**Background**

A small metalworking firm builds field machines to order, mostly for crop research farms. Several of these farms want a tracked robot with an arm that drives between plant rows, looks at leaves, sprays the sick ones with one of three pesticides and brings back leaf samples. Today people with knapsack sprayers do this work and breathe the drift. About five robots a year are expected.

**Goals**

- Carry three liquids, 4 litres each (120 N in all), kept apart up to the nozzle. Spray each at 3 bar and at least 0.4 l/min.
- Reach leaves 550 mm to either side of the robot's centreline, from 300 to 700 mm above the path.
- Handle 0.5 kg at the gripper, and take samples up to 50 mm thick.
- Carry 20 N of samples within the arm's reach.
- Travel at 15 m/min or faster. Climb and hold on a 10° slope.
- Run 1.5 hours at an average 250 W from a 24 V supply.

**Constraints**

- Paths are 650 mm wide between the plants, with ridges up to 30 mm high.
- With the arm parked: at most 1.4 m long and 1.0 m high. At most 70 kg without liquid, so that two people can lift it.
- The front end is sometimes lifted by hand or caught on a ridge: 100 N upward.
- Outdoor use, with rain, mud and pesticide splashes.
- One stop button cuts every motor and pump. The robot then stays where it is, and releasing the button starts nothing.
- The farms supply a depth camera (124 × 26 × 29 mm, 1/4-20 thread) and an outdoor wireless unit (282 × 80 × 32 mm).
- The firm cannot justify moulds or casting patterns for this number. Its deburring tumbler takes pieces up to 300 mm long.

**Design reasoning**

## What the path and the plants ask for

I allow 72 kg loaded: 60 kg dry and 12 kg of liquid. Turning on the spot is the hardest task for the tracks. With friction of 0.7 and 490 mm of track on the ground, the soil resists with 0.7 × 706 N × 0.49 m / 4 = 60.5 N m. The tracks run 425 mm apart, so each must push 142 N, plus 35 N of rolling drag. At a 100 mm drive radius that is 18 N m per side.

A 10° slope needs 123 N plus 70 N of drag, about 10 N m per side.

The arm is worst off when it lies straight and level with 0.5 kg in the gripper. With estimated link masses of 2.8, 1.6, 1.2 and 1.2 kg, the shoulder carries 30 N m and the elbow 13 N m.

## Tracks without a mould

| Choice | Taken | Rejected, and why |
|---|---|---|
| Track | Stock 14M timing belt, 115 teeth, ribbed back | Own rubber track: needs a mould |
| Track drive | 12 N m worm gearmotor, 2:1 chain | Same motor straight on the axle: 12 N m, and turning needs 18 |
| Shoulder and elbow | Rod actuators with self-locking screws | Gearmotors on the joints: need up to 30 N m, and a brake or worm to hold with the power off |
| Wrist pitch | Motor at the rear of the wrist, belt to the head | Motor on the pitch axis: its weight sits 148 mm further out |

The belt fixes the layout. Two 45-groove wheels, 490 mm apart, take exactly 2 × 490 + 45 × 14 = 1,610 mm. At 30 rpm this gives 18.9 m/min. The flange rings end about 5 mm above the ground, so only rubber touches it. The front axle housings slide in slots to tension the belt.

The hull is 320 mm wide and holds the motors, switchgear and main battery low down. The controllers sit in side boxes inside the track loops, in space that is otherwise empty.

## An arm that aims as well as reaches

Yaw, shoulder and elbow place the head. Roll and pitch aim it at either face of a leaf. The spray cone is round, so a sixth axis would add nothing to the spraying. The upper arm is 300 mm long, and it is 471 mm from elbow to fingertips. The furthest leaf in the brief lies 669 mm from the shoulder, and the links in line reach 771 mm.

| Joint | Needs, N m | Gives, N m |
|---|---|---|
| Each track | 18 | 22 rated, 50 peak |
| Yaw, on 10° | 6 | 18 |
| Shoulder | 30 | 56 |
| Elbow | 13 | 28 |
| Roll | 0.7 | 3 |
| Pitch | 0.9 | 2.8 |

The shoulder's 56 N m is its lowest value. It comes with the arm lowered, where two 1,500 N rods work on a 19 mm lever. At stall their 3,000 N reacts on two 6001 bearings, 1.5 kN each against a static rating of about 2.4 kN.

The turret's actuator pin is the most stressed pin. Each eye sits 34 mm from the middle of its cheek, so the moment is 1,500 N × 34 mm = 51 N m, or 520 MPa in a 10 mm pin. It is therefore hardened 42CrMo4, which yields at about 900 MPa. At the upper arm, a lug between the two rods supports the other pin.

The elbow's rod and the shoulder's actuators pass close to the joint axes. Each upper arm and forearm plate therefore has its own short flanged pin, and the middle stays free for cables and hoses.

Yaw turns in two 6008 bearings, 27 mm apart between centres. The arm's 33 N m puts 1.2 kN on each, against a static rating of about 11 kN. A floating stop ring allows ±180° between stops.

In the gripper, one pinion drives two racks: 1 N m on a 9 mm radius gives 56 N per jaw before friction. Each jaw travels 30 mm.

## Three liquids that never meet

Each canister has its own dip tube, pump, 6 mm hose, anti-drip valve and nozzle. One pump with selector valves would leave the last pesticide in the shared line. A 0.8 mm tip at 3 bar passes 0.5 mm² × 24.5 m/s × 0.6 = 0.44 l/min. The basket under the canisters is welded tight and drains overboard, clear of the batteries.

## Materials and making, for five a year

| Pieces | Material | Process and what it asks |
|---|---|---|
| Hull, boxes, deck, basket | 5052, 2 to 5 mm | Laser and brake; welded or screwed; coated |
| Rack tubes | 6063 | Sawn, drilled, welded |
| Arm, turret and head plates | 6061, 6 and 8 mm | Laser from plate, then machined; dowels locate them |
| Wheels | 6061 billet | Turned; grooves milled half from each face |
| Axle shafts, yaw spindle | C45, zinc plated | Turned; keyways milled in the shafts |
| Joint pins, roll and pitch shafts | Stainless 303 | Turned |
| Motor brackets | S235, 4 mm | Laser and brake; ribbed against chain pull |
| Sample tray, nozzle bracket | Stainless 304 | Laser and brake; the tray's wall is rolled round the nose |
| Belt cover, aerial dome, camera cradle, actuator spacers, fingers | PA12 | Powder printing; no tooling |
| Yaw gear, yaw pinion | 7075, C45 | Turned and hobbed |

The hull sheets, basket and tray are too large for the tumbler, so their edges are brushed. The rims of the deck and the upper arm plates are drawn square, and chamfered on the mill.

The aerial's dome is printed with a single bore through its crown, since open holes there would let rain in on the receiver. The aerial is glued into this bore and closes it.

Motors, actuators, belts, chains, bearings, pumps, batteries, motor controllers and connectors are bought.

## Power, stopping and turning cables

A 24 V, 20 Ah battery stores 480 Wh, and 250 W for 1.5 h takes 375 Wh. Pumps and computer have their own 12 V batteries. All three charge in place.

The stop button drops a contactor that holds itself, so only the start button restores power. The pumps have their own battery, and for stopping them the model shows only a run lead to their board. The contactor must break their supply too, and that circuit has to be drawn before release. With the power off, spring brakes hold the tracks. The arm's screws and worms lock themselves, and the roll gearbox resists 1.2 N m.

Most arm cables take a loose turn under the yaw gear, rise through the 25 mm spindle bore and end at a socket in the turret's foot, where the arm plugs in. The hoses take their loose turn on the deck.

## Building and servicing

1. Weld and coat the hull, then fit controllers, axles, wheels, motors, chains and belts.
2. Fit the switch panel, and the battery from below.
3. Build the yaw unit on the deck, then close the hull.
4. Build the arm on the bench from the head inward, close the turret's cheeks on it, then add the shoulder actuators.
5. Fit tray, rack, pumps and canisters, and route the hoses.

With cords and couplings undone, the two rear canisters lift out past the spray hoses. Two spray hoses run through the front one's handle and must be pulled off first. Pesticide can stand in them under pressure, so both must be led round the handle instead, and their way past the arm worked out again. The model below does not show this yet, nor the battery stand and computer box asked for further on; all three must be settled before it is released. Five fuses and the main switch come off with the rear panel.

## Check against the brief

| Target | Verdict |
|---|---|
| 650 mm path | Met: 550 mm, including a plate blade that stands 34 mm outside the left side |
| 1.4 m long, 1.0 m high | Met: 1,270 mm; 868 mm to the aerial's tip |
| 70 kg dry | To be tested: 55 kg planned, nearer 60 kg estimated |
| 30 mm ridges | To be tested: 34 mm under the hatch screws, so in mud the tracks may sink only 4 mm; if they sink deeper, the axle holes must move down the hull's walls |
| 15 m/min | Met: 18.9 |
| 10° slope | Met: climbing takes 10 of 22 N m a side, and each brake holds 0.5 × 50 × 2 = 50 N m against 6; turning on the slope to be tested |
| Reach | Met: 669 of 771 mm |
| 0.5 kg payload | Met on estimated link masses: 30 of 56 N m at the shoulder, 13 of 28 at the elbow |
| 50 mm samples | Met: opens 60 mm |
| 120 N of liquid | Met at rest: each canister holds 4.1 litres; 15 N on each of eight M5 screws; the single rear stay, 74 mm off the middle, takes 60 N × 74 mm = 4.4 N m, about 2 MPa at its socket holes. What jolts add, and its welds' fatigue, have to be worked out |
| 0.4 l/min at 3 bar | To be tested: valve losses unknown |
| 20 N of samples, 100 N lift | To be tested: the lift pulls about 240 N on each tray cleat. The tray's nose is 559 mm from the shoulder, within the arm's 771 |
| 1.5 h at 250 W | Met with a new battery: 375 of 480 Wh; below 78% of its capacity it must be replaced |
| Stop | Open for the pumps: the circuit that breaks their supply has to be drawn. Then to be tested with water in the canisters |
| Rain, mud, splashes | Missed: the computer and its lithium battery lie bare on the deck, with only the basket above them. They and the wireless unit's injector need a sealed box; how the computer's 10 W leaves it without heating the battery has to be worked out |
| Supplied camera and wireless unit | Camera met: one 1/4-20 screw. Wireless unit open: four M4 screws are drawn, but the brief gives no hole pattern; the farms must supply it before the plate is cut |

Weak spots that stay open:

- The main battery comes out only downward, with the robot on blocks. That is the price of keeping it low. Hands are then under 60 kg, so loose blocks will not do: it needs a stand that holds the hull fast, one more thing for the farm to store. Where the stand grips the hull, clear of the hatch and the tracks, has to be worked out.
- From about 150° of yaw the wrist can meet the canisters, so the controller must raise the forearm first.
- The wheel's groove form must be checked against the belt maker's drawing before the first wheel is cut.

design.py (build123d, millimetres) builds the pieces and their assembly, and ends with product, the parts list, where each made piece names the folder of its shop programs. Part 1 of 6:

FILE: design.py
"""Tracked crop-spraying robot: two belts, three canisters and a five-axis arm with nozzles, camera and gripper."""

import re
from collections import defaultdict, namedtuple
from math import acos, asin, atan2, cos, degrees, dist, hypot, pi, radians, sin, tan

from build123d import *


UP, DOWN, AHEAD, BACK, LEFT, RIGHT = (0, 0, 1), (0, 0, -1), (1, 0, 0), (-1, 0, 0), (0, 1, 0), (0, -1, 0)
SIDES = {"right": -1, "left": 1}
BASED, HUNG = (Align.CENTER, Align.CENTER, Align.MIN), (Align.CENTER, Align.CENTER, Align.MAX)
PITCH = {3: 0.5, 4: 0.7, 5: 0.8, 6: 1, 8: 1.25, 12: 1.75}
CLEAR = {3: 3.4, 4: 4.5, 5: 5.5, 6: 6.6, 8: 9}
CLINCH = {3: (4.2, 6.3, 1.5), 4: (5.4, 7.9, 2), 5: (6.4, 8.7, 2), 6: (8.7, 11, 4)}  # hole, body, height
BEARINGS = {6204: (20, 47, 14), 6008: (40, 68, 15), 6001: (12, 28, 8), 6002: (15, 32, 9), 6901: (12, 24, 6)}
PRESS, SEAT_TIGHT, JOURNAL, SLIP, BACKLASH = 0.03, 0.02, 0.01, 0.02, 0.1  # a bearing's seat is N7, its journal k5
KEYS = {8: (2, 1.2, 1), 12: (4, 2.5, 1.8)}  # DIN 6885 by shaft: width, depth in the shaft, depth in the hub
DOWEL, STOP_PIN = (3, 10), (4, 10)  # ISO 2338
DOWEL_TRAVEL, EDGE_BREAK = 0.5, 0.3  # a dowel's room each way in its slot, and the chamfer on cut edges

# Hull
HULL_REAR, HULL_FRONT, HULL_HALF, HULL_BOTTOM, HULL_T, HULL_R = -376, 349, 160, 42, 3, 4
DECK_Z, DECK_T, GASKET_T, LIMITER = 168, 5, 2.4, (6.4, 12, 1.6)  # washers in the foam gaskets take the screws' force
GASKET_GAP, LIMITER_HOLE = LIMITER[2], LIMITER[1] - 0.5  # the foam grips its washers
DOOR_FOAM, DOOR_GAP, STRAP_FOAM, STRAP_GAP = 5, 3.6, 6, 4  # foam when free, and the gap that it fills
DECK_UNDER = DECK_Z - DECK_T
HULL_TOP, FLOOR_Z, HULL_IN = DECK_UNDER - GASKET_GAP, HULL_BOTTOM + HULL_T, HULL_HALF - HULL_T
SIDE_LIP, END_LIP, BOW = 28, 34, 60  # lips under the deck, and a bow that rises at 45 degrees
FLOOR_END = HULL_FRONT - HULL_T - (BOW + HULL_T + HULL_R) * sin(pi / 4)
BOW_TOP = FLOOR_Z + HULL_R + (BOW - HULL_T - HULL_R) * sin(pi / 4)
DECK_SCREWS = [(x, y) for x in (-335, -190, -45, 100, 245) for y in (-143, 143)]
STERN_X = HULL_REAR + 18
STAY_BOLTS, STERN_SCREWS, BOW_SCREWS = [(STERN_X, 26), (STERN_X, 122)], [(STERN_X, -60)], [(HULL_FRONT - 18, y) for y in (-78, 78)]
HATCH_Z, HATCH_OPENING, HATCH_LAND = HULL_BOTTOM - GASKET_GAP, [(87, 104), (24, 130)], 20  # the battery is charged in place; it comes out downward, with the hull held fast on a stand
HATCH_SCREWS = [(s * x, t * y) for x, y in ((96, 70), (60, 114)) for s in (-1, 1) for t in (-1, 1)] + [(0, -140), (0, 140)]
BOX_HALF, BOX_DEEP, BOX_BOTTOM, BOX_T, LID_Z, LID_T = 135, 83, 52, 2, 152, 3
BOX_TOP, DOOR_FACE = LID_Z - GASKET_GAP, -BOX_DEEP - DOOR_GAP - LID_T
LID_SCREWS, RIM_OPENING = [(x, y) for x in (-87, 87) for y in (-16, -61)] + [(-126, -11), (-126, -69)], (-73, 73, -69, -11)
DOOR, DOOR_OPENING, DOOR_LAND, DOOR_RANGE = (-BOX_HALF, 95, 51, 150), (-110, 84, 73, 143), 6, [0, 90]
DOOR_SCREWS, DOOR_HOLES, PLUGGED_HOLES = [(-25, 62), (8, 62)], [(-126, 90), (-126, 137)], [(122, 90), (122, 137)]
HINGE_PIN, HINGE_LEAF, HINGE_SCREWS = (-BOX_DEEP - DOOR_GAP / 2, DOOR[2] + DOOR_GAP / 2), 3.2, [(-13, 62.5), (-4, 62.5)]
LATCH_X, LATCH_SCREWS, LATCH_SLOT, LATCH_LIFT = -8, (104, 114), (-87.5, -84), 4
LATCH_RING, LATCH_RING_AT = (15, 0.8), (0, -3.2, 124)  # radii of the ring and of its wire

# Running gear; lengths along an axle count from the robot's middle
WHEELBASE, AXLE_Z = 490, 108
TRACK_PITCH, TRACK_TEETH, TRACK_CORD = 14, 115, 1.4  # HTD 14M, and the depth of its cord
TRACK_TOOTH, GROOVE, FLANK = (4.3, 6, 1.4), (4.75, 6.4, 1.5), 6  # ISO 13050 H14M: radius, height and blend radius of a tooth and of its groove, and the flanks' angle
FLANGE_R, RIM_R, GROOVES = 103, 85, 45  # the flange rings end below the belt's back, so that only rubber meets the ground
DRUM_R = GROOVES * TRACK_PITCH / (2 * pi) - TRACK_CORD
WHEEL_AT, WHEEL_WIDE, RING_T = 174, 77, 3
WEB_AT, WEB_T, HUB_D, HUB_LONG, SPOKES, SPOKE_WIDE = 40, 12, 60, 22, 6, 15
RING_SCREWS, RING_SCREW_R = 12, 89.5
TRACK_WIDE, TRACK_BACK, TRACK_RIB, TRACK_BOW, TRACK_RIBS = 75, 6, 3, 14, 176
AXLE_D, COLLAR_D, KEY, KEY_LONG, KEY_SUNK = 20, 28, 6, 18, 3.5  # DIN 6885 key
HOUSING_AT, HOUSING_LONG, HOUSING_D, HOUSING_FLANGE, HOUSING_BOLT = 140, 60, 60, (92, 7), 27
SPACER_LONG, SEAT_SHORT, AXLE_THREAD, WASHER_T = 24, 2, 23, 6
SPROCKET_AT, HUB_AT = HOUSING_AT - SPACER_LONG, WHEEL_AT + WEB_AT
OUTER_BEARING_AT = HOUSING_AT + BEARINGS[6204][2] + SPACER_LONG
KEYS_AT = (SPROCKET_AT + SPACER_LONG / 2, HUB_AT + (HUB_LONG - SEAT_SHORT) / 2)
TENSION_TRAVEL, NUT_PLATE, NUT_PLATE_T = (-3, 9), (-43, 62, -43, 43), 12
DRAW_BOLTS = [(s * (HULL_IN - NUT_PLATE_T / 2), AXLE_Z) for s in (-1, 1)]
CHAIN_PITCH, CHAIN_SPAN, SPROCKET_TEETH, SPROCKET_WIDE, ROLLER_D = 9.525, 103.2, (24, 12), 5.3, 6.35  # ISO 606 06B chain
MOTOR_X, MOTOR_FACE, MOTOR_WIDE, MOTOR_BOLT, WORM_DROP = -WHEELBASE / 2 + CHAIN_SPAN, 96, 56, 24, 28
BRACKET_T, BRACKET_R, BRACKET_BOLTS, BRACKET_RIB, BRACKET_TAIL = 4, 5, [(27, 135), (5, 118), (-80, 135)], (-100, 67), -135
JACK_Y, JACK_Z, JACK_LONG, LARGE_WASHER = 138, 60, 100, {5: (5.3, 15, 1.2), 6: (6.4, 18, 1.6)}

# Electrics
BATTERY, BATTERY_X, STRAP_BOLT, STRAP_WIDE, STRAP_T, STRAP_PLAY = (165, 200, 96), -14, 117, 40, 2, 1.5
BATTERY_POST, BATTERY_POSTS, POST_THREAD, POST_FUSE = (12, 5), [(-45, -70), (-45, 70)], 14, (18, 46, 11)  # plus on the right, with its fuse
LEAD_D, LEAD_Y, LEAD_CLAMP, STRAP_CLAMP_X, FLOOR_CLAMP_X = 5, 8, (10, 26, 6.5), -69, -135  # the battery's leads are clamped on its strap and on the floor
BOARD, BOARD_AT, BOARD_HOLES = (90, 66, 1.6), (-63, 108), [(x, y) for x in (-41, 41) for y in (-29, 29)]
BOARD_PLUGS = {"pump 1": (38, 18), "pump 2": (38, 8), "pump 3": (38, -2), "battery": (38, -16), "run": (26, -26), "right bus": (12, -26), "left bus": (-2, -26), "receiver": (-16, -26), "usb": (-46, 6)}
ARM_CONTROLLER, ARM_CONTROLLERS_AT, TRACK_CONTROLLER = (44, 48, 20), [(6, 108), (56, 108)], (74, 52, 26)
SWITCHGEAR = {"Contactor": (-318, 0, (40, 48, 42)), "Terminal block": (-245, 90, (34, 66, 26))}  # between the track motors: x, turn, size
PANEL_X, PANEL_Z, PANEL_D, PANEL_PITCH, PANEL_OPENING, PANEL_LAND = HULL_REAR - GASKET_GAP, 112, 22, 36, (-108, 108, 78, 130), 20
PANEL_PARTS = {"right feed": "Branch fuse", "battery": "Fuse holder", "switch": "Main switch", "coil": "Control fuse", "charge": "Charge fuse", "left feed": "Branch fuse"}
PANEL_SCREWS = [(y, z) for y in (-100, 0, 100) for z in (PANEL_OPENING[2] - PANEL_LAND / 2, PANEL_OPENING[3] + PANEL_LAND / 2)]
CHARGE_SOCKETS = {"Charge socket": (74, 212), "Pump charge socket": (56, 248), "Computer charge socket": (92, 248)}  # in the rack's stay, each keyed to its own charger
PUMP_BATTERY, PUMP_BATTERY_AT = (112, 151, 102), (-284, -64)
FOAM, FOAM_AT = (200, 192, 25), (-122, -36)
BLUE_BATTERY, BLUE_BATTERY_AT, COMPUTER_AT = (88, 130, 56), (-174, -35), (-64, -62)
INJECTOR, INJECTOR_AT = (64, 26, 20), (-76, 22)

# Each grommet has a hole for each of its cables: the first in the middle, the others on a ring
GROMMET_HOLE, GROMMET_RING, BOX_GROMMET, DECK_GROMMET, DECK_GLAND, ENCODER_GROMMET, SMALL_GROMMET = 40, 13.5, (107, 118), (-262, 42), (-4, 40), (88, -46), 6.5
CABLES = {"track feed": 9, "right track": 8, "left track": 8, "feed": 7, "pitch": 6, "stop": 6, "right shoulder": 5, "left shoulder": 5, "elbow": 5, "yaw": 4.5, "roll": 4.5,
          "battery": 4, "usb": 4, "receiver": 4, "right brake": 4, "left brake": 4, "computer out": 4, "computer back": 4, "grip": 3.5, "yaw encoder": 3, "left bus": 3, "run": 3, "charge plus": 3, "charge minus": 3, "pump 1": 3, "pump 2": 3, "pump 3": 3}
GROMMETS = {"right": ["feed", "elbow", "yaw encoder", "yaw", "run", "receiver", "pump 1", "usb", "pump 2", "battery", "pump 3", "right shoulder", "left bus", "left shoulder"],
            "left": ["track feed", "roll", "left bus", "right track", "right brake", "left track", "left brake", "feed", "grip", "pitch"],
            "deck": ["battery", "usb", "receiver", "pump 1", "pump 2", "pump 3", "charge plus", "charge minus", "stop", "computer out", "computer back"]}
SOCKET_FLANGE, SOCKET_BOLT_R, SOCKET_THREAD, SOCKET_LEADS = (33, 2), 17.4, 25.4, dict(zip(("roll", "pitch", "grip", "elbow"), ((4, 4), (-4, 4), (-4, -4), (4, -4))))  # the arm's connector

# Yaw
YAW_X, YAW_BOTTOM, YAW_HOUSING_D, YAW_FLANGE, YAW_BOLT_R, CABLE_BORE = 210, 126, 80, (108, 8), 47, 25
SPINDLE_BOTTOM, SPINDLE_SHOULDER, SPINDLE_FLANGE, SPINDLE_BOLT_R, GEAR_BOLT_R = 119, 48, (70, 8), 28.5, 16.25
YAW_MODULE, YAW_TEETH, GEAR_Z, GEAR_WIDE, PINION_HUB = 1.5, (120, 30), 110, 10, 8
YAW_MOTOR_X, YAW_MOTOR_HIGH = YAW_X - YAW_MODULE * sum(YAW_TEETH) / 2, 35
YAW_MOTOR_BOLTS, ENCODER_BOLTS = [(x, y) for x in (-14, 14) for y in (-12, 30)], [(-20, 0), (20, 0)]
PINION_Z = GEAR_Z - 1 - PINION_HUB
YAW_RANGE, STOP_POST, STOP_POST_R, STOP_RING, STOP_LUG, GEAR_PIN, GEAR_PIN_R = [-180, 180], 20, 70, (92, 5), 16, (6, 12), 35
RING_PLAY = degrees(asin((STOP_POST + STOP_LUG) / 2 / STOP_POST_R))  # the stop ring gives way by this angle, so that the turret makes a whole turn

# Turret and upper arm, as (x, z) from the shoulder axis
SHOULDER, UPPER_ARM, LINK_R = (247, 0, 270), 300, 37
CHEEK_IN, ARM_IN, FOREARM_IN, PLATE_T, FOREARM_T = 53, 44, 37, 8, 6
FOOT_Z, FOOT_T, FOOT_HALF, FOOT_SCREWS = 171, 16, 58, (-46, -1, 14, 29, 44)
SHOULDER_STOP, HEEL_Z = 88, 8  # past the limit switches and short of dead centre, the arm plates' heels lie flat on the front bar
TURRET_BARS, BAR, BAR_SCREW = [(3, -55, 90 - SHOULDER_STOP), (-52, -33, 58)], (30, 12), 10
CAP_D, CAP_T, CAP_BOLT_R, PIN_D, PIN_COLLAR, PIN_SEAT = 48, 5, 19, 12, 15.5, 6
SHAFT_SEAT, PIVOT_OPENING, PIVOT_GAP, CIRCLIP_GROOVE = 15, 24, {-1: 1, 1: 0.4}, (11.5, 1.1)  # the right bearing locates a link, the left one floats
SHOULDER_FLANGE, SHOULDER_BOLT_R = (42, 4), 15
FOOT_DOWELS, TIE_DOWEL, CLEVIS_DOWEL = (-34, -13), 216, 36
SHOULDER_BASE, SHOULDER_EYE, ACTUATOR_Y = (-96, -12), (-67, 200), 23
LUG_R, LUG_ROOT, LUG_T, LUG_SCREWS = 11, (174, 230), 10, (186, 214)
TIE_X, TIE_T, TIE_SCREWS = -29, 10, (168, 200, 232)
ELBOW_BASE, CLEVIS_T, CLEVIS_SCREWS, CLEVIS_SET_SCREW = (39, 66), 20, (51, 85), -30
EYE_D, EYE_WIDE, ROD_D, EYE_PIN, CLIP_GROOVE, CLIP_SLOT, PIN_PLAY = 10, 20, 20, 85, 8, 1.1, 0.4
ACTUATOR_FORCE, SHOULDER_RANGE, ELBOW_RANGE = 1500, [-5, 85], [-20, 105]
SHOULDER_ACTUATOR, ELBOW_ACTUATOR = (205, 148), (197, 147)  # closed length, top of the motor
SHOULDER_STROKE, ELBOW_STROKE = 100, 80  # the limit switches act at the ends of the ranges, 16 degrees or more from any dead centre

# Forearm, from the elbow axis
FOREARM_LONG, ELBOW_EYE, COVER_T, COVER_SEAM, FLOOR_FROM = 201, (36, -26), 2, 76, 88
ELBOW_FLANGE, ELBOW_BOLT_R, ROD_CLIP_Y = (38, 4.5), 14, FOREARM_IN - 0.1
COVER_SCREWS, FOREARM_GLAND, GLAND_D = (22, 100, 179), 141, 20
BULKHEADS, BULKHEAD_T, BULKHEAD_SEAT, BULKHEAD_SCREW = (157, 186), 15, 12, 27
ROLL_PLATE_T, ROLL_PLATE_BOLTS, ROLL_MOTOR_R = 6, [(y, z) for y in (-14, 14) for z in (-25, 25)], 14
ROLL_FACE, ROLL_FLANGE, ROLL_BOLT_R, ROLL_SET_SCREW, ROLL_PLAY, ROLL_POSE = 206, (46, 4), 17, 177, 0.2, 6
ROLL_END, ROLL_STOP_R, ROLL_SHOULDER = 90, 27, 20

# Wrist, from the roll face
WRIST_LONG, WRIST_IN, WRIST_R, WRIST_WALL, WRIST_SCREW = 179, 35, 32, 10, 22
WRIST_COVER, WRIST_COVER_SCREWS, WRIST_GLAND = 110, (25, 102), 66
PITCH_MOTOR_X, PITCH_MOTOR_BOLTS, BELT_PITCH, PULLEY_TEETH, PULLEY_AT = 31, [(x, z) for x in (-9, 24) for z in (-9, 9)], 5, (30, 15), 47  # T5 belt
CARRIER_T, CARRIER_TRAVEL, CARRIER_SCREWS = 3, 2, [(x, z) for x in (34, 66) for z in (-22, 22)]
GUARD_DEEP, GUARD_WALL, GUARD_SCREWS, GUARD_SEAM = 32, 2.5, [(15, -22), (15, 22), (138, 0)], 45
STRIPS, STRIP, STRIPS_Z = {"Short rub strip": (16, 31), "Rub strip": (GUARD_SEAM + 1, 164)}, (6, 1.5), (-11, 11)
WRIST_DOWELS, PITCH_RANGE, PITCH_STOP_R, PITCH_KEY, SPIGOT = (-13, 13), [-50, 50], 18, (PULLEY_AT + 8, 12), (10, 4, 1.8)
WRIST_OUT = WRIST_IN + PLATE_T
PITCH_END, PITCH_POSE = WRIST_OUT + GUARD_DEEP + 2, 10

# Head, from the pitch axis
HEAD_IN, HEAD_HALF, BODY_BACK, BODY_FLOOR, BODY_FRONT, BODY_END = 28, 64, 9, 15, 36, 10
HEAD_SCREWS = [(14.5, -57.5), (12, -24), (12, 24), (14.5, 57.5)]
GUIDE_X, GUIDE_Y, GUIDE_D, GUIDE_LONG, CARRIAGE, FINGER_TIP, FINGER_WIDE, FINGER_THICK = 29, 19, 6, 124, (12, 52, 24), 86, 28, 16
GUIDE_SET_SCREWS, CHEEK_FRONT = [(s * GUIDE_Y, BODY_END / 2 - HEAD_HALF) for s in (-1, 1)], 22
GRIP_TEETH, GRIP_WIDE, GRIP_MOTOR_BOLT, RACK_LONG, RACK_BACK, RACK_SCREWS = 18, 6, 8.5, 60, 9, [(13, 6), (13, 18)]  # module 1
RACK_SCREW_GRIP, RACK_SCREW_WAY, WAY_OPENS = 10, 6.2, 67
BACKING_PIN, BACKING_PLAY = GEAR_PIN, 0.2  # a pin behind each rack, opposite the pinion, keeps it in mesh
BACKING_Y = GRIP_TEETH / 2 + RACK_BACK + BACKING_PLAY + BACKING_PIN[0] / 2
FINGER_POSE, FINGER_STROKE, FINGER_RELIEF, GRIP_SHAFT, HEAD_DOWELS = 17, 30, 0.5, 4, [(12, -42), (12, 42)]
SHELF_T, SHELF_SCREWS, CAMERA, CAMERA_X, CRADLE_T, CAMERA_LEAD = 3, [(16, -9), (16, 9)], (26, 124, 29), 56, 2, -52
POST, POST_T, POST_BAR, POST_X, POST_SCREWS, POST_FEET = (-4, 38, 144), 2, (10, 35, 128), 29, (16, 30, 114), (-8, 8)
POST_IN = POST_BAR[1] / 2
THIN_T, CLIP_AT = 1.5, (4, 78)
NOZZLE_X, NOZZLE_Y, NOZZLES_Z, NOZZLE_T, NOZZLE_STUB, ORIFICE = -14, -96, (4, -14, -32), 2, 8, 0.8

# Rack, masts and tray
RACK_REAR, RACK_FRONT, RACK_HALF, RACK_TOP, SHELF_Z, TUBE, TUBE_WALL = -355, 28, 130, 452, 306, 25, 2
RACK_IN, POSTS_X = RACK_HALF - TUBE, (RACK_REAR + TUBE / 2, RACK_FRONT - TUBE / 2)
BASKET_FRONT, BASKET_HALF, BASKET_LIP, DRAIN_AT, DRAIN_D, FLUSH_NUT = RACK_FRONT - 4, RACK_IN - 1, (11, 16), (-230, 86), 12, 4.4
BASKET_T, BASKET_SCREWS, PLUG_T, RACK_FOOT_T, POST_FOOT_BOLT, TIE_HOLE = 2, (352, 437), 2, 5, 22, 233
CRUSH_SLEEVE, FLAG_T, RADIO_PLATE_T, CORD_HOOKS, CORD_HOOK_Z = (5.3, 8, RACK_HALF - BASKET_HALF), 5, 4, (14, 41), 438
MAST_X, MAST_Y, MAST_BOTTOM, MAST_TOP, MAST_CABLE_Z, DOME_PIN = RACK_REAR - TUBE / 2, 108, SHELF_Z - TUBE, 720, 490, 14
STAY_SPAN, MAST_HOLE = (37, 111), 7
DOME_R, DOME_HIGH, DOME_BASE_T, DOME_SCREW_R = 42, 88, 4, 34
RADIO, RADIO_AT, RADIO_BOLTS, RADIO_BOSS = (32, 80, 282), (95, 707), [(y, z) for y in (-31, 31) for z in (-46, 62)], 22
STATION, STATION_AT, STATION_BOLTS, STATION_Y = (64, 50, 104), (-462, 707), (-38, 38), 145  # the stop station, behind the wireless unit
CANISTER, CANISTERS_X, NECK_Y, NECK_D, NECK_TOP, CANISTER_WALL = (116, 200, 207), (-290, -171, -52), -64, 38, 230, 1.5
PORT_Y, PORT_TOP, PORT_D, DIP_LONG, COUPLING_AT, COUPLING_BARB = 89, 216, 13.2, 211, 6, (18, 17)  # G1/4, on the far shoulder
PUMP_X, PUMP_Z, PUMP_BOLT = 32, 337, 18
TRAY_HALF, TRAY_NOSE, TRAY_BOTTOM, TRAY_T, TRAY_FLANGE_X = 145, 631, 87, 1, 302
TRAY_SCREWS = [(297, -123), (297, 123)]
CLEAT_Y, CLEAT_WIDE, CLEAT_T, CLEAT_SCREW, CLEAT_KNEE, CLEAT_SLOPE, CLEAT_PAD = 120, 40, 2, 34, 46, 15, 20  # under the tray; screw and knee count up the bow


# Features that many pieces share. Each is noted in this list, from which the shop's programs are worked out.
features = []
Sheet = namedtuple("Sheet", "outline plane thickness radius flanges")
Flange = namedtuple("Flange", "at out width outline flanges angle", defaults=((), 90))
Bore = namedtuple("Bore", "kind size at along depth blind")
Profile = namedtuple("Profile", "outside inside")


def aim(at, z, x=None):
    """A place whose z axis points along z."""
    return Location(Plane(origin=at, x_dir=x or (LEFT if abs(z[0]) > 0.9 else AHEAD), z_dir=z))


def polar(radius, count, start=0, centre=(0, 0)):
    return [(centre[0] + radius * cos(a := radians(start + 360 * k / count)), centre[1] + radius * sin(a)) for k in range(count)]


def on_z(points, z):
    return [(x, y, z) for x, y in points]


def on_y(points, y):
    return [(x, y, z) for x, z in points]


def on_x(points, x):
    return [(x, y, z) for y, z in points]


def span(u0, u1, v0, v1, radius=0, mode=Mode.ADD):
    """A rectangle between two pairs of coordinates."""
    with Locations(((u0 + u1) / 2, (v0 + v1) / 2)):
        return RectangleRounded(abs(u1 - u0), abs(v1 - v0), radius, mode=mode) if radius else Rectangle(abs(u1 - u0), abs(v1 - v0), mode=mode)


def grown(bounds, by):
    return [v + by * s for v, s in zip(bounds, (-1, 1, -1, 1))]


def block(x0, x1, y0, y1, z0, z1, mode=Mode.ADD):
    with Locations(((x0 + x1) / 2, (y0 + y1) / 2, (z0 + z1) / 2)):
        return Box(abs(x1 - x0), abs(y1 - y0), abs(z1 - z0), mode=mode)


def rod(d, at, along, length, mode=Mode.ADD):
    with Locations(aim(at, along)):
        return Cylinder(d / 2, length, align=BASED, mode=mode)


def circles(d, points, mode=Mode.SUBTRACT):
    with Locations(*points):
        Circle(d / 2, mode=mode)


def slot(a, b, width, mode=Mode.SUBTRACT):
    with Locations(((a[0] + b[0]) / 2, (a[1] + b[1]) / 2)):
        SlotCenterToCenter(dist(a, b), width, degrees(atan2(b[1] - a[1], b[0] - a[0])), mode=mode)


def figure(corners, radius=0, mode=Mode.ADD):
    """A polygon with its corners rounded."""
    turn = sum(a[0] * b[1] - a[1] * b[0] for a, b in zip(corners, corners[1:] + corners[:1]))
    face = Face(Wire.make_polygon(corners if turn > 0 else corners[::-1]))
    add(face.fillet_2d(radius, face.vertices()) if radius else face, mode=mode)


def strip(width, length):
    """The outline of a plain flange."""
    with BuildSketch() as outline:
        span(-width / 2, width / 2, 0, length)
    return outline.sketch


def hinge_line(flange):
    return Location(flange.at, degrees(atan2(flange.out[1], flange.out[0])) - 90)


def fold(place, thickness, radius, flanges):
    for flange in flanges:
        edge, centre = place * hinge_line(flange), thickness + radius if flange.angle > 0 else -radius
        section = Face(Wire.make_polygon([(s * flange.width / 2, 0, z) for s, z in ((-1, 0), (1, 0), (1, thickness), (-1, thickness))]))
        bend = Solid.revolve(section, abs(flange.angle), Axis((0, 0, centre), AHEAD if flange.angle > 0 else BACK))
        leaf = edge * Pos(0, 0, centre) * Rot(flange.angle, 0, 0) * Pos(0, 0, -centre)
        add([edge * bend, leaf * Solid.extrude(flange.outline.face(), (0, 0, thickness))])
        fold(leaf, thickness, radius, flange.flanges)


def sheet(outline, thickness, flanges=(), radius=None):
    """Extrudes a sketch as sheet or plate, and bends flanges off its edges."""
    plane = outline.workplanes[0]
    features.append(Sheet(outline.sketch_local, plane, thickness, radius or thickness, flanges))
    extrude(outline.sketch, amount=thickness, dir=plane.z_dir)
    fold(plane.location, thickness, radius or thickness, flanges)


def cut_edges(piece, thickness):
    """Where the faces of a sheet meet its cut sides, but for round holes, which stay square for their clinch nuts."""
    sides = piece.faces().filter_by(lambda face: 2 * face.area < thickness * sum(edge.length for edge in face.edges()))
    rims = set(sides.edges())
    return (piece.faces() - sides).edges().filter_by(lambda edge: edge in rims and not edge.is_closed)


def bow_plane():
    """The bow's outer face, with x rising along it from the bend and z pointing into the hull."""
    bend, lean = HULL_T + HULL_R, sin(pi / 4)
    return Plane((FLOOR_END + bend * lean, 0, HULL_BOTTOM + bend * (1 - lean)), x_dir=(1, 0, 1), z_dir=(-1, 0, 1))


def side_plane(inner, thickness, side):
    """The plane from which a side plate grows, with x forward and z up in the sketch."""
    return Plane.XZ.offset(inner if side < 0 else -inner - thickness)


def bores(kind, size, d, points, along, depth, point_d=0, point_depth=0, mouth=0):
    features.extend(Bore(kind, size, at, along, depth, bool(point_d)) for at in points)
    with Locations(*[aim(at, along) for at in points]):
        Cylinder(d / 2, depth, align=BASED, mode=Mode.SUBTRACT)
        if mouth:
            Cone(mouth / 2, d / 2, (mouth - d) / 2, align=BASED, mode=Mode.SUBTRACT)
        if point_d:
            Cylinder(point_d / 2, point_depth, align=BASED, mode=Mode.SUBTRACT)
            with Locations((0, 0, point_depth)):
                Cone(point_d / 2, 0, point_d / 2 / tan(radians(59)), align=BASED, mode=Mode.SUBTRACT)


def drill(d, points, along, depth):
    bores("drill", d, d, points, along, depth)


def ream(d, points, along, depth, blind=False):
    bores("ream", d, d, points, along, depth, *((d, depth + 1.5) if blind else ()), mouth=d + 0.6)


def dowel_holes(points, along, through=0):
    """Tight and blind in a cross piece; a slip fit through a side plate."""
    ream(DOWEL[0] + (SLIP if through else -SEAT_TIGHT), points, along, through or DOWEL[1] / 2 + 0.5, blind=not through)


def keyway(d, z0, z1):
    """The groove in a hub's bore, on +x."""
    wide, _, deep = KEYS[d]
    block(0, d / 2 + deep, -wide / 2, wide / 2, z0, z1, Mode.SUBTRACT)


def sink(m, points, along, depth):
    """Clearance holes, countersunk for ISO 10642 screws."""
    bores("sink", m, CLEAR[m], points, along, depth, mouth=2.24 * m)


def tap(m, points, along, depth, blind=False):
    bores("tap", m, m, points, along, depth, *((m - PITCH[m], depth + 3 * PITCH[m]) if blind else ()))


def seat(d, at, along, depth):
    """A bored seat with a lead-in."""
    bores("seat", d, d, [at], along, depth, mouth=d + 1)


def bearing_seat(number):
    """The bore that takes a bearing's outer ring with a light press."""
    return BEARINGS[number][1] - SEAT_TIGHT


def flat_of(d):
    """How far the flat on a motor's shaft lies from its axis."""
    return d / 2 - d / 12


def turned(outside, inside=()):
    """Revolves a profile about z; both lists hold (diameter, z), rising."""
    features.append(Profile(outside, inside))
    core = inside or [(0, outside[0][1]), (0, outside[-1][1])]
    with BuildSketch(Plane.XZ) as profile:
        figure([(d / 2, z) for d, z in [*outside, *core[::-1]]])
    revolve(profile.sketch, Axis.Z)


def eased(d, z0, z1, low=0.5, high=0.5):
    """One step of a turned profile with chamfers at its ends; negative ones open a bore."""
    return [*([(d - 2 * low, z0)] if low else []), (d, z0 + abs(low)), (d, z1 - abs(high)), *([(d - 2 * high, z1)] if high else [])]


def gear_outline(module, teeth):
    """Involute teeth of 20 degrees, the first centred on x."""
    pitch, angle = module * teeth / 2, radians(20)
    base, root, tip = pitch * cos(angle), pitch - 1.25 * module, pitch + module
    involute = lambda a: tan(a) - a
    half = lambda r: (pi * module / 2 - BACKLASH) / (2 * pitch) + involute(angle) - involute(acos(min(base / r, 1)))
    spot = lambda r, a: (r * cos(a), r * sin(a))
    low, edges = max(root, base), []
    for k in range(teeth):
        a = 2 * pi * k / teeth
        for way in (-1, 1):
            edges.append(Edge.make_three_point_arc(*[spot(r, a + way * half(r)) for r in (low, (low + tip) / 2, tip)]))
            if low > root:
                edges.append(Edge.make_line(*[spot(r, a + way * half(low)) for r in (root, low)]))
        edges.append(Edge.make_line(spot(tip, a - half(tip)), spot(tip, a + half(tip))))
        edges.append(Edge.make_line(spot(root, a + half(low)), spot(root, a + 2 * pi / teeth - half(low))))
    return Face(Wire(edges))


def hob(module, teeth, z0, z1):
    """Cuts the teeth into a turned blank."""
    features.append({"module": module, "teeth": teeth, "from": z0, "to": z1})
    with BuildSketch(Plane.XY.offset(z0)) as gaps:
        Circle(module * (teeth / 2 + 2))
        add(gear_outline(module, teeth), mode=Mode.SUBTRACT)
    extrude(gaps.sketch, amount=z1 - z0, mode=Mode.SUBTRACT)


def loop_outline(big, small, apart):
    """The area inside a belt round two wheels; the big one is at the origin, the small one on +x."""
    lean = asin((big - small) / apart)
    with BuildSketch() as outline:
        circles(2 * big, [(0, 0)], Mode.ADD)
        circles(2 * small, [(apart, 0)], Mode.ADD)
        figure([(x + r * sin(lean), s * r * cos(lean)) for x, r, s in ((0, big, -1), (apart, small, -1), (apart, small, 1), (0, big, 1))])
    return outline.sketch


def between(a, b, gaps):
    """Points that part the line from a to b evenly."""
    return [tuple(u + (v - u) * k / gaps for u, v in zip(a, b)) for k in range(1, gaps)]


# Hull

def housing_bolts(x=0, z=0):
    return [(x + u, z + v) for u in (-HOUSING_BOLT, HOUSING_BOLT) for v in (-HOUSING_BOLT, HOUSING_BOLT)]


def unit_bolts(size, at):
    """The two fixing holes in the ears of a cased electrical unit."""
    return [(at[0], at[1] + s * (size[1] / 2 + 5)) for s in (-1, 1)]


def switchgear_bolts(name):
    x, turn, size = SWITCHGEAR[name]
    return polar(unit_bolts(size, (0, 0))[1][1], 2, turn + 90, (x, 0))


def panel_y(key):
    return PANEL_PITCH * (list(PANEL_PARTS).index(key) - (len(PANEL_PARTS) - 1) / 2)


def wall_units(side):
    """Name, size and place of the controllers in a side box."""
    return [("Arm controller", ARM_CONTROLLER, at) for at in ARM_CONTROLLERS_AT] + [("Track controller", TRACK_CONTROLLER, BOARD_AT)] * (side > 0)


def board_posts():
    return [(BOARD_AT[0] + x, BOARD_AT[1] + z) for x, z in BOARD_HOLES]


def hull_wall(side):
    """A side wall with its lip. The front axle's holes are slots, for the belt's tension."""
    bend, rear, front = HULL_T + HULL_R, HULL_REAR + HULL_T, HULL_FRONT - HULL_T
    middle, length = (rear + FLOOR_END) / 2, front - rear
    flat = lambda x, z: (side * (x - middle), z - HULL_BOTTOM - bend)
    with BuildSketch() as wall:
        sill, eaves = HULL_BOTTOM + bend, HULL_TOP - bend
        figure([flat(*at) for at in ((rear, sill), (front - BOW_TOP + sill, sill), (front, BOW_TOP), (front, eaves), (rear, eaves))])
        for d, spots in ((HOUSING_D + 0.5, [(0, AXLE_Z)]), (CLEAR[6], housing_bolts(0, AXLE_Z))):
            circles(d, [flat(x - WHEELBASE / 2, z) for x, z in spots])
            for x, z in spots:
                slot(*[flat(x + WHEELBASE / 2 + shift, z) for shift in TENSION_TRAVEL], d)
        circles(GROMMET_HOLE, [flat(*BOX_GROMMET)])
        if side < 0:
            circles(CLINCH[3][0], [flat(*at) for at in board_posts()])
    with BuildSketch() as lip:
        span(-length / 2, length / 2, 0, SIDE_LIP - bend)
        circles(CLINCH[5][0], [(side * (x - (rear + front) / 2), HULL_HALF - bend - abs(y)) for x, y in DECK_SCREWS if y > 0])
    return Flange((middle, side * (HULL_HALF - bend)), (0, side), FLOOR_END - rear, wall.sketch, [Flange(flat((rear + front) / 2, eaves), (0, 1), length, lip.sketch)])


def hatch_outline(land):
    """The opening round the battery and its strap, widened by so much."""
    with BuildSketch() as outline:
        for x, y in HATCH_OPENING:
            Rectangle(2 * (x + land), 2 * (y + land))
        fillet(outline.vertices(), 4 + land / 4)
    return outline.sketch


def hatch_screws():
    return [(BATTERY_X + x, y) for x, y in HATCH_SCREWS]


def make_hull_tub():
    flat_half, walls, opening = HULL_HALF - HULL_T - HULL_R, [hull_wall(side) for side in (-1, 1)], hatch_outline(0)
    with BuildSketch() as bow:
        span(-flat_half, flat_half, 0, BOW)
        span(0.3 - HULL_IN, HULL_IN - 0.3, HULL_R, BOW)
        circles(CLINCH[6][0], [(s * CLEAT_Y, CLEAT_SCREW) for s in (-1, 1)])  # for the tray's cleats
    with BuildPart() as tub:
        with BuildSketch(Plane.XY.offset(HULL_BOTTOM)) as floor:
            span(HULL_REAR + HULL_T, FLOOR_END, -flat_half, flat_half)
            for side in (-1, 1):
                for x, y in BRACKET_BOLTS:  # slots for the chain's tension
                    slot((MOTOR_X + x - 4, side * y), (MOTOR_X + x + 4, side * y), CLEAR[6])
            add(Pos(BATTERY_X, 0) * opening, mode=Mode.SUBTRACT)
            circles(CLINCH[5][0], hatch_screws())
        sheet(floor, HULL_T, [Flange((FLOOR_END, 0), (1, 0), 2 * flat_half, bow.sketch, angle=45), *walls], HULL_R)
        in_the_relief = lambda at: abs(at.Y) < HULL_HALF - 1 and at.Z < FLOOR_Z + HULL_R + 1
        inside_the_bow = lambda at: abs(at.Y) < HULL_IN and abs(bow_plane().to_local_coords(at).Z - HULL_T) < 0.1
        in_a_seam = lambda at: at.X > FLOOR_END - 1 and (in_the_relief(at) or inside_the_bow(at))  # the weld covers these edges
        chamfer(cut_edges(tub, HULL_T).filter_by(lambda edge: not in_a_seam(edge.center())), EDGE_BREAK)
        tap(3, on_z([at for name in SWITCHGEAR for at in switchgear_bolts(name)] + [(FLOOR_CLAMP_X, 0)], FLOOR_Z), DOWN, HULL_T)
        for side in (-1, 1):
            tap(3, [(x, side * HULL_HALF, z) for _, size, at in wall_units(side) for x, z in unit_bolts(size, at)], (0, -side, 0), HULL_T)
    return tub.part


def make_hatch():
    edge = hatch_outline(HATCH_LAND)
    with BuildPart() as hatch:
        with BuildSketch(Plane.XY.offset(-HULL_T)) as outline:
            add(edge)
            circles(CLEAR[5], HATCH_SCREWS + [(0, s * STRAP_BOLT) for s in (-1, 1)])
        sheet(outline, HULL_T)
    return hatch.part


def make_hatch_gasket():
    edge, opening = hatch_outline(HATCH_LAND), hatch_outline(0)
    with BuildPart() as gasket:
        with BuildSketch() as outline:
            add(edge)
            add(opening, mode=Mode.SUBTRACT)
            circles(LIMITER_HOLE, HATCH_SCREWS)
        sheet(outline, GASKET_T)
    return gasket.part


def end_wall(rear):
    """Closes the tub; x = 0 is its outer face, and its lip points to +x. The weld fills the relief slots."""
    bend, lip_wide = HULL_T + HULL_R, 2 * (HULL_HALF - SIDE_LIP) - 1
    with BuildSketch() as lip:
        span(-lip_wide / 2, lip_wide / 2, 0, END_LIP - bend)
        for m, screws in ((6, STAY_BOLTS), (5, STERN_SCREWS)) if rear else ((5, BOW_SCREWS),):
            circles(CLINCH[m][0], [(y, STERN_X - HULL_REAR - bend) for _, y in screws])
    with BuildPart() as wall:
        with BuildSketch(Plane.YZ) as outline:
            span(-HULL_HALF, HULL_HALF, HULL_BOTTOM if rear else BOW_TOP - 1, HULL_TOP, bend if rear else 2)
            span(-lip_wide / 2, lip_wide / 2, HULL_TOP - bend, HULL_TOP, mode=Mode.SUBTRACT)
            for s in (-1, 1):
                slot((s * (lip_wide / 2 + 1.5), HULL_TOP - bend - 2), (s * (lip_wide / 2 + 1.5), HULL_TOP + 2), HULL_T)
            if rear:
                span(*PANEL_OPENING, 4, Mode.SUBTRACT)  # behind the switch panel
                circles(CLINCH[5][0], PANEL_SCREWS)
                circles(CLINCH[6][0], [(s * JACK_Y, JACK_Z) for s in (-1, 1)])
            else:
                circles(CLEAR[6], DRAW_BOLTS)
        sheet(outline, HULL_T, [Flange((0, HULL_TOP - bend), (0, 1), lip_wide, lip.sketch)], HULL_R)
        chamfer(cut_edges(wall, HULL_T), EDGE_BREAK)
    return wall.part


def make_rear_wall():
    return end_wall(True)


def make_front_wall():
    return end_wall(False)


def make_switch_panel():
    """Comes off with the fuses and the main switch, and opens the way to the switchgear."""
    with BuildPart() as panel:
        with BuildSketch(Plane.YZ.offset(-HULL_T)) as outline:
            span(*grown(PANEL_OPENING, PANEL_LAND), 9)
            circles(CLEAR[5], PANEL_SCREWS)
            circles(PANEL_D + 0.3, [(panel_y(key), PANEL_Z) for key in PANEL_PARTS])  # IEC 60947 22 mm panel holes
        sheet(outline, HULL_T)
    return panel.part


def make_panel_gasket():
    with BuildPart() as gasket:
        with BuildSketch(Plane.YZ) as outline:
            span(*grown(PANEL_OPENING, PANEL_LAND), 9)
            span(*PANEL_OPENING, 4, Mode.SUBTRACT)
            circles(LIMITER_HOLE, PANEL_SCREWS)
        sheet(outline, GASKET_T)
    return gasket.part


def post_bolts():
    return [(POSTS_X[1] + s * POST_FOOT_BOLT, side * (RACK_HALF - TUBE / 2)) for side in (-1, 1) for s in (-1, 1)]


def deck_limiters():
    return DECK_SCREWS + BOW_SCREWS + STERN_SCREWS + STAY_BOLTS


def make_deck_gasket():
    with BuildPart() as gasket:
        with BuildSketch() as outline:
            span(HULL_REAR + 2, HULL_FRONT - 2, 2 - HULL_HALF, HULL_HALF - 2, 4)
            span(HULL_REAR + END_LIP, HULL_FRONT - END_LIP, SIDE_LIP - HULL_HALF, HULL_HALF - SIDE_LIP, 4, Mode.SUBTRACT)
            circles(LIMITER_HOLE, deck_limiters())
        sheet(outline, GASKET_T)
    return gasket.part


def make_deck():
    with BuildPart() as deck:
        with BuildSketch(Plane.XY.offset(-DECK_T)) as outline:
            span(HULL_REAR, HULL_FRONT - TRAY_T, -HULL_HALF, HULL_HALF, 5)
            circles(YAW_HOUSING_D + 0.4, [(YAW_X, 0)])
            circles(10, [(YAW_MOTOR_X, 0)])
            circles(GROMMET_HOLE, [DECK_GROMMET])
            circles(CLINCH[6][0], TRAY_SCREWS + post_bolts())
            circles(CLEAR[6], STAY_BOLTS)
            circles(GLAND_D + 0.4, [DECK_GLAND])
            circles(SMALL_GROMMET, [ENCODER_GROMMET])
        sheet(outline, DECK_T)
        sink(5, on_z(DECK_SCREWS + BOW_SCREWS + STERN_SCREWS + polar(YAW_BOLT_R, 6, 0, (YAW_X, 0)) + [(YAW_X, STOP_POST_R)], 0), DOWN, DECK_T)
        sink(4, [(YAW_MOTOR_X + x, y, 0) for x, y in YAW_MOTOR_BOLTS], DOWN, DECK_T)
        tap(3, [(YAW_MOTOR_X + x, y, 0) for x, y in ENCODER_BOLTS], DOWN, DECK_T)
    return deck.part


def make_side_box():
    """Floor, ends and face of a box whose back is the hull's wall; y = 0 lies on that wall. Its corners close, and are welded with its seam to the hull."""
    bend = 2 * BOX_T
    half, deep, sill = BOX_HALF - bend, BOX_DEEP - bend, BOX_BOTTOM + bend
    flat = lambda points: [(-x, z - sill) for x, z in points]
    with BuildSketch() as face:
        span(-BOX_HALF, BOX_HALF, 0, BOX_TOP - sill)
        rear, front, low, high = DOOR_OPENING
        span(-front, -rear, low - sill, high - sill, 4, Mode.SUBTRACT)
        circles(CLINCH[3][0], flat(HINGE_SCREWS))
        circles(4, flat(PLUGGED_HOLES))
    ends = []
    for s in (-1, 1):
        with BuildSketch() as end:
            span(-s * deep / 2, s * (deep / 2 + BOX_T - 0.2), 0, BOX_TOP - sill)
        ends.append(Flange((s * half, -deep / 2), (s, 0), deep, end.sketch))
    with BuildPart() as box:
        with BuildSketch(Plane.XY.offset(BOX_BOTTOM)) as floor:
            span(-half, half, -deep, 0)
        sheet(floor, BOX_T, [*ends, Flange((0, -deep), (0, -1), 2 * half, face.sketch)])
    return box.part


def make_box_rim():
    """Welded all round into the box's top, as the land for the lid's gasket."""
    with BuildPart() as rim:
        with BuildSketch(Plane.XY.offset(-BOX_T)) as outline:
            span(BOX_T - BOX_HALF, BOX_HALF - BOX_T, BOX_T - BOX_DEEP, 0)
            span(*RIM_OPENING, 4, Mode.SUBTRACT)
            circles(CLINCH[4][0], LID_SCREWS)
        sheet(outline, BOX_T)
    return rim.part


def make_lid_gasket():
    with BuildPart() as gasket:
        with BuildSketch() as outline:
            span(-BOX_HALF, BOX_HALF, -BOX_DEEP, 0, 2)
            span(*RIM_OPENING, 4, Mode.SUBTRACT)
            circles(LIMITER_HOLE, LID_SCREWS)
        sheet(outline, GASKET_T)
    return gasket.part


def make_door_gasket():
    with BuildPart() as gasket:
        with BuildSketch(Plane.XZ) as outline:
            span(*grown(DOOR_OPENING, DOOR_LAND), 4 + DOOR_LAND)
            span(*DOOR_OPENING, 4, Mode.SUBTRACT)
        sheet(outline, DOOR_FOAM)
    return gasket.part


def make_box_lid():
    """Overhangs the door; the latch's slot lies outside the gasket."""
    with BuildPart() as lid:
        with BuildSketch() as outline:
            span(-BOX_HALF, BOX_HALF, DOOR_FACE - 1, -0.5, 2)
            span(LATCH_X - 7, LATCH_X + 7, *LATCH_SLOT, 0.5, Mode.SUBTRACT)
        sheet(outline, LID_T)
        sink(4, on_z(LID_SCREWS, LID_T), DOWN, LID_T)
    return lid.part


def make_box_door():
    with BuildPart() as door:
        with BuildSketch(Plane.XZ.offset(-DOOR_FACE - LID_T)) as outline:
            span(*DOOR, 2)
            circles(CLEAR[4], DOOR_SCREWS + DOOR_HOLES)
            circles(CLINCH[3][0], [(LATCH_X, z) for z in LATCH_SCREWS])
        sheet(outline, LID_T)
    return door.part


# Running gear

def tooth_form(radius, high):
    """A round-nosed 14M tooth or groove that stands on y = 0 and points to +y. Its flanks flare, and run on below y = 0."""
    flank, centre = radians(FLANK), high - radius
    x, y = radius * cos(flank), centre + radius * sin(flank)
    foot = x + (y + 2) * tan(flank)
    with BuildSketch() as form:
        with BuildLine():
            Polyline((-x, y), (-foot, -2), (foot, -2), (x, y))
            ThreePointArc((x, y), (0, high), (-x, y))
        make_face()
    return form.sketch


def drum_outline():
    """The grooves for the belt, one of them on +y; every land is rounded into its flanks."""
    groove = Pos(DRUM_R, 0) * Rot(0, 0, 90) * tooth_form(*GROOVE[:2])
    with BuildSketch() as drum:
        Circle(DRUM_R)
        with PolarLocations(0, GROOVES, 90):
            add(groove, mode=Mode.SUBTRACT)
        fillet(drum.vertices().filter_by(lambda v: hypot(v.X, v.Y) > DRUM_R - 0.01), GROOVE[2])
    return drum.sketch


def make_wheel():
    """A toothed drum with a flange ring screwed to each face; z points out from the hull."""
    web_top, hub_top = WEB_AT + WEB_T, WEB_AT + HUB_LONG
    window, drum = wheel_window(), drum_outline()
    with BuildPart() as wheel:
        turned(eased(2 * DRUM_R, 0, WHEEL_WIDE, 0, 0), [(2 * RIM_R + 2, 0), (2 * RIM_R, 1), (2 * RIM_R, WEB_AT), *eased(AXLE_D, WEB_AT, WHEEL_WIDE, -0.5, 0)])
        extrude(drum, amount=WHEEL_WIDE, mode=Mode.INTERSECT)
        rod(2 * RIM_R, (0, 0, web_top), UP, WHEEL_WIDE, Mode.SUBTRACT)
        with BuildSketch(Plane.XY.offset(web_top)):
            Circle(HUB_D / 2)
            Circle(AXLE_D / 2, mode=Mode.SUBTRACT)
        extrude(amount=hub_top - web_top)
        with BuildSketch(Plane.XY.offset(WEB_AT)):
            with PolarLocations(0, SPOKES, 180 / SPOKES):
                add(window)
        extrude(amount=WEB_T, mode=Mode.SUBTRACT)
        block(0, AXLE_D / 2 + KEY - KEY_SUNK + 0.3, -KEY / 2, KEY / 2, WEB_AT, hub_top, Mode.SUBTRACT)
        drill(5, on_z(polar(22, 4, 45), hub_top), DOWN, HUB_LONG)
        tap(3, on_z(ring_screws(), WHEEL_WIDE), DOWN, 9, blind=True)
        tap(3, on_z(ring_screws(), 0), UP, 9, blind=True)
    return wheel.part


def wheel_window():
    """The opening between two spokes, centred on x."""
    with BuildSketch() as window:
        Circle(RIM_R - 5)
        Circle(HUB_D / 2 + 4, mode=Mode.SUBTRACT)
        apex, half = SPOKE_WIDE / 2 / sin(pi / SPOKES), RIM_R * tan(pi / SPOKES)
        figure([(apex, 0), (apex + RIM_R, -half), (apex + RIM_R, half)], mode=Mode.INTERSECT)
        fillet(window.vertices(), 6)
    return window.sketch


def ring_screws():
    return polar(RING_SCREW_R, RING_SCREWS, 180 / GROOVES)


def make_flange_ring():
    with BuildPart() as ring:
        with BuildSketch() as outline:
            Circle(FLANGE_R)
            Circle(RIM_R - 1, mode=Mode.SUBTRACT)
        sheet(outline, RING_T)
        sink(3, on_z(ring_screws(), RING_T), DOWN, RING_T)
    return ring.part

def thread_end(shoulder, way):
    """An M12 end with its relief, from the shoulder outward."""
    return [(d, shoulder + way * z) for d, z in ((9.4, 0), (9.4, 3.15), (12, 3.15), (12, AXLE_THREAD - 1.3), (9.4, AXLE_THREAD))]


def make_axle_shaft():
    inner, collar, outer = SPROCKET_AT + SEAT_SHORT, OUTER_BEARING_AT + BEARINGS[6204][2], HUB_AT + HUB_LONG - SEAT_SHORT
    with BuildPart() as shaft:
        turned([*thread_end(inner, -1)[::-1], *eased(AXLE_D - SLIP, inner, HOUSING_AT - 1, high=0), *eased(AXLE_D + JOURNAL, HOUSING_AT, collar, 0, 0),
                *eased(COLLAR_D, collar, HUB_AT, 1, 0.5), *eased(AXLE_D - SLIP, HUB_AT, outer, low=0), *thread_end(outer, 1)])
        with BuildSketch(Plane.YZ.offset(AXLE_D / 2 - KEY_SUNK)):
            with Locations(*[(0, z) for z in KEYS_AT]):
                SlotOverall(KEY_LONG, KEY, 90)
        extrude(amount=KEY, mode=Mode.SUBTRACT)
    return shaft.part


def make_axle_housing():
    seat_d, wide = bearing_seat(6204), BEARINGS[6204][2]
    flange_d, flange_t = HOUSING_FLANGE
    face, outer = HULL_HALF - HOUSING_AT, OUTER_BEARING_AT - HOUSING_AT
    with BuildPart() as housing:
        turned([*eased(HOUSING_D, 0, face, 1, 0), *eased(flange_d, face, face + flange_t), *eased(HOUSING_D, face + flange_t, HOUSING_LONG, 0, 1)],
               [*eased(seat_d, 0, wide, -0.5, 0), (41, wide), (41, outer), *eased(seat_d, outer, HOUSING_LONG, 0, -0.5)])
        drill(CLEAR[6], on_z(housing_bolts(), face + flange_t), DOWN, flange_t)
    return housing.part


def sleeve(outside, bore, length):
    with BuildPart() as bush:
        turned(eased(outside, 0, length, 0.3, 0.3), eased(bore, 0, length, -0.3, -0.3))
    return bush.part


def make_axle_spacer():
    return sleeve(27, AXLE_D + 0.2, SPACER_LONG)


def make_nut_plate():
    """Takes a housing's screws and covers the slots. At the front axle, a bolt through the front wall draws it forward to tighten the belt."""
    with BuildPart() as plate:
        with BuildSketch() as outline:
            span(*NUT_PLATE, 6)
            circles(HOUSING_D + 0.5, [(0, 0)])
        sheet(outline, NUT_PLATE_T)
        tap(6, on_z(housing_bolts(), NUT_PLATE_T), DOWN, NUT_PLATE_T)
        tap(6, [(NUT_PLATE[1], 0, NUT_PLATE_T / 2)], BACK, 24, blind=True)
    return plate.part


def motor_bolts():
    return [(x, AXLE_Z + z) for x in (-MOTOR_BOLT, MOTOR_BOLT) for z in (-MOTOR_BOLT, MOTOR_BOLT)]


def motor_bracket(side):
    """The long foot and its rib take the chain's tipping moment; a jack screw on the tab takes its pull."""
    half, (rib_end, rib_top), tab = 39, BRACKET_RIB, 16
    heel, sill, middle = MOTOR_FACE + BRACKET_T + BRACKET_R, FLOOR_Z + BRACKET_T + BRACKET_R, (half + rib_end) / 2
    flat = lambda points: [(side * (middle - x), z - sill) for x, z in points]
    with BuildSketch() as upright:
        figure(flat([(rib_end, sill), (half, sill), (half, AXLE_Z + 30), (half - 6, AXLE_Z + 36), (6 - half, AXLE_Z + 36), (-half, AXLE_Z + 30), (-half, rib_top + 6), (-half - 6, rib_top), (rib_end, rib_top)]))
        circles(20, flat([(0, AXLE_Z)]))
        circles(CLEAR[6], flat(motor_bolts()))
    with BuildPart() as bracket:
        with BuildSketch(Plane.XY.offset(FLOOR_Z)) as foot:
            edge = JACK_Y + tab / 2 - 2
            figure([(x, side * y) for x, y in ((half, heel), (half, edge + 2), (rib_end, edge + 2), (rib_end - 10, edge), (BRACKET_TAIL, edge), (BRACKET_TAIL, edge - tab), (rib_end - 10, edge - tab), (rib_end, edge - tab - 10), (rib_end, heel))])
            circles(CLINCH[6][0], [(x, side * y) for x, y in BRACKET_BOLTS])
        sheet(foot, BRACKET_T, [Flange((BRACKET_TAIL, side * (edge - tab / 2)), (-1, 0), tab, strip(tab, rib_top + 1 - sill)), Flange((middle, side * heel), (0, -side), half - rib_end, upright.sketch)], BRACKET_R)
    return bracket.part


def make_motor_bracket():
    return motor_bracket(-1)


def make_left_motor_bracket():
    return motor_bracket(1)


def make_battery_strap():
    """Stands clear of the battery all round, and holds it down through a pad."""
    thick, wide, half, reach, high = STRAP_T, STRAP_WIDE, BATTERY[1] / 2 + STRAP_PLAY, BATTERY[0] / 2 + STRAP_PLAY, BATTERY[2] + STRAP_GAP
    drop = high - 3 * thick
    with BuildSketch() as foot:
        span(-wide / 2, wide / 2, 0, 23)
        circles(CLINCH[5][0], [(0, STRAP_BOLT - half - 2 * thick)])
    legs = [Flange((0, s * (half - thick)), (0, s), wide, strip(wide, drop), [Flange((0, drop), (0, 1), wide, foot.sketch)], -90) for s in (-1, 1)]
    stops = [Flange((s * (reach - thick), 0), (s, 0), wide, strip(wide, 20), angle=-90) for s in (-1, 1)]
    with BuildPart() as strap:
        with BuildSketch(Plane.XY.offset(high)) as top:
            Rectangle(wide, 2 * (half - thick))
            Rectangle(2 * (reach - thick), wide)
            circles(CLINCH[3][0], [(STRAP_CLAMP_X, 0)])
        sheet(top, thick, stops + legs)
    return strap.part


def make_strap_pad():
    with BuildPart() as pad:
        with BuildSketch() as outline:
            RectangleRounded(STRAP_WIDE, BATTERY[1] - 20, 4)
        sheet(outline, STRAP_FOAM)
    return pad.part


def make_controller_board():
    with BuildPart() as board:
        with BuildSketch():
            RectangleRounded(*BOARD[:2], 2)
            circles(3.2, BOARD_HOLES)
        extrude(amount=BOARD[2])
    return board.part


# Rack, masts and tray

def box_tube(length, holes=(), small=()):
    with BuildPart() as tube:
        with BuildSketch():
            RectangleRounded(TUBE, TUBE, 1)
            Rectangle(TUBE - 2 * TUBE_WALL, TUBE - 2 * TUBE_WALL, mode=Mode.SUBTRACT)
        extrude(amount=length)
        if holes:
            drill(CRUSH_SLEEVE[1] + 0.1, [(0, -TUBE / 2, z) for z in holes], LEFT, TUBE)
        if small:
            drill(4, [(0, -TUBE / 2, z) for z in small], LEFT, TUBE)
    return tube.part


def rack_post(bottom, small=()):
    return box_tube(RACK_TOP - PLUG_T - bottom, *[[z - bottom for z in heights] for heights in (BASKET_SCREWS, small)])


def make_front_post():
    return rack_post(DECK_Z + RACK_FOOT_T, [TIE_HOLE])


def make_rear_post():
    return rack_post(SHELF_Z - TUBE)


def make_top_rail():
    return box_tube(RACK_FRONT - RACK_REAR - 2 * TUBE)


def make_cross_member():
    return box_tube(2 * RACK_IN)


def make_mast():
    with BuildPart() as mast:
        with BuildSketch():
            Circle(TUBE / 2)
            Circle(TUBE / 2 - TUBE_WALL, mode=Mode.SUBTRACT)
        extrude(amount=MAST_TOP - MAST_BOTTOM)
        drill(MAST_HOLE, [(TUBE / 2, 0, MAST_CABLE_Z - MAST_BOTTOM)], BACK, 6)
        drill(3.4, [(TUBE / 2, 0, MAST_TOP - DOME_PIN - MAST_BOTTOM)], BACK, 6)
    return mast.part


def make_post_foot():
    with BuildPart() as foot:
        with BuildSketch() as outline:
            RectangleRounded(2 * POST_FOOT_BOLT + 20, TUBE + 10, 4)
            circles(CLEAR[6], [(s * POST_FOOT_BOLT, 0) for s in (-1, 1)])
        sheet(outline, RACK_FOOT_T)
    return foot.part
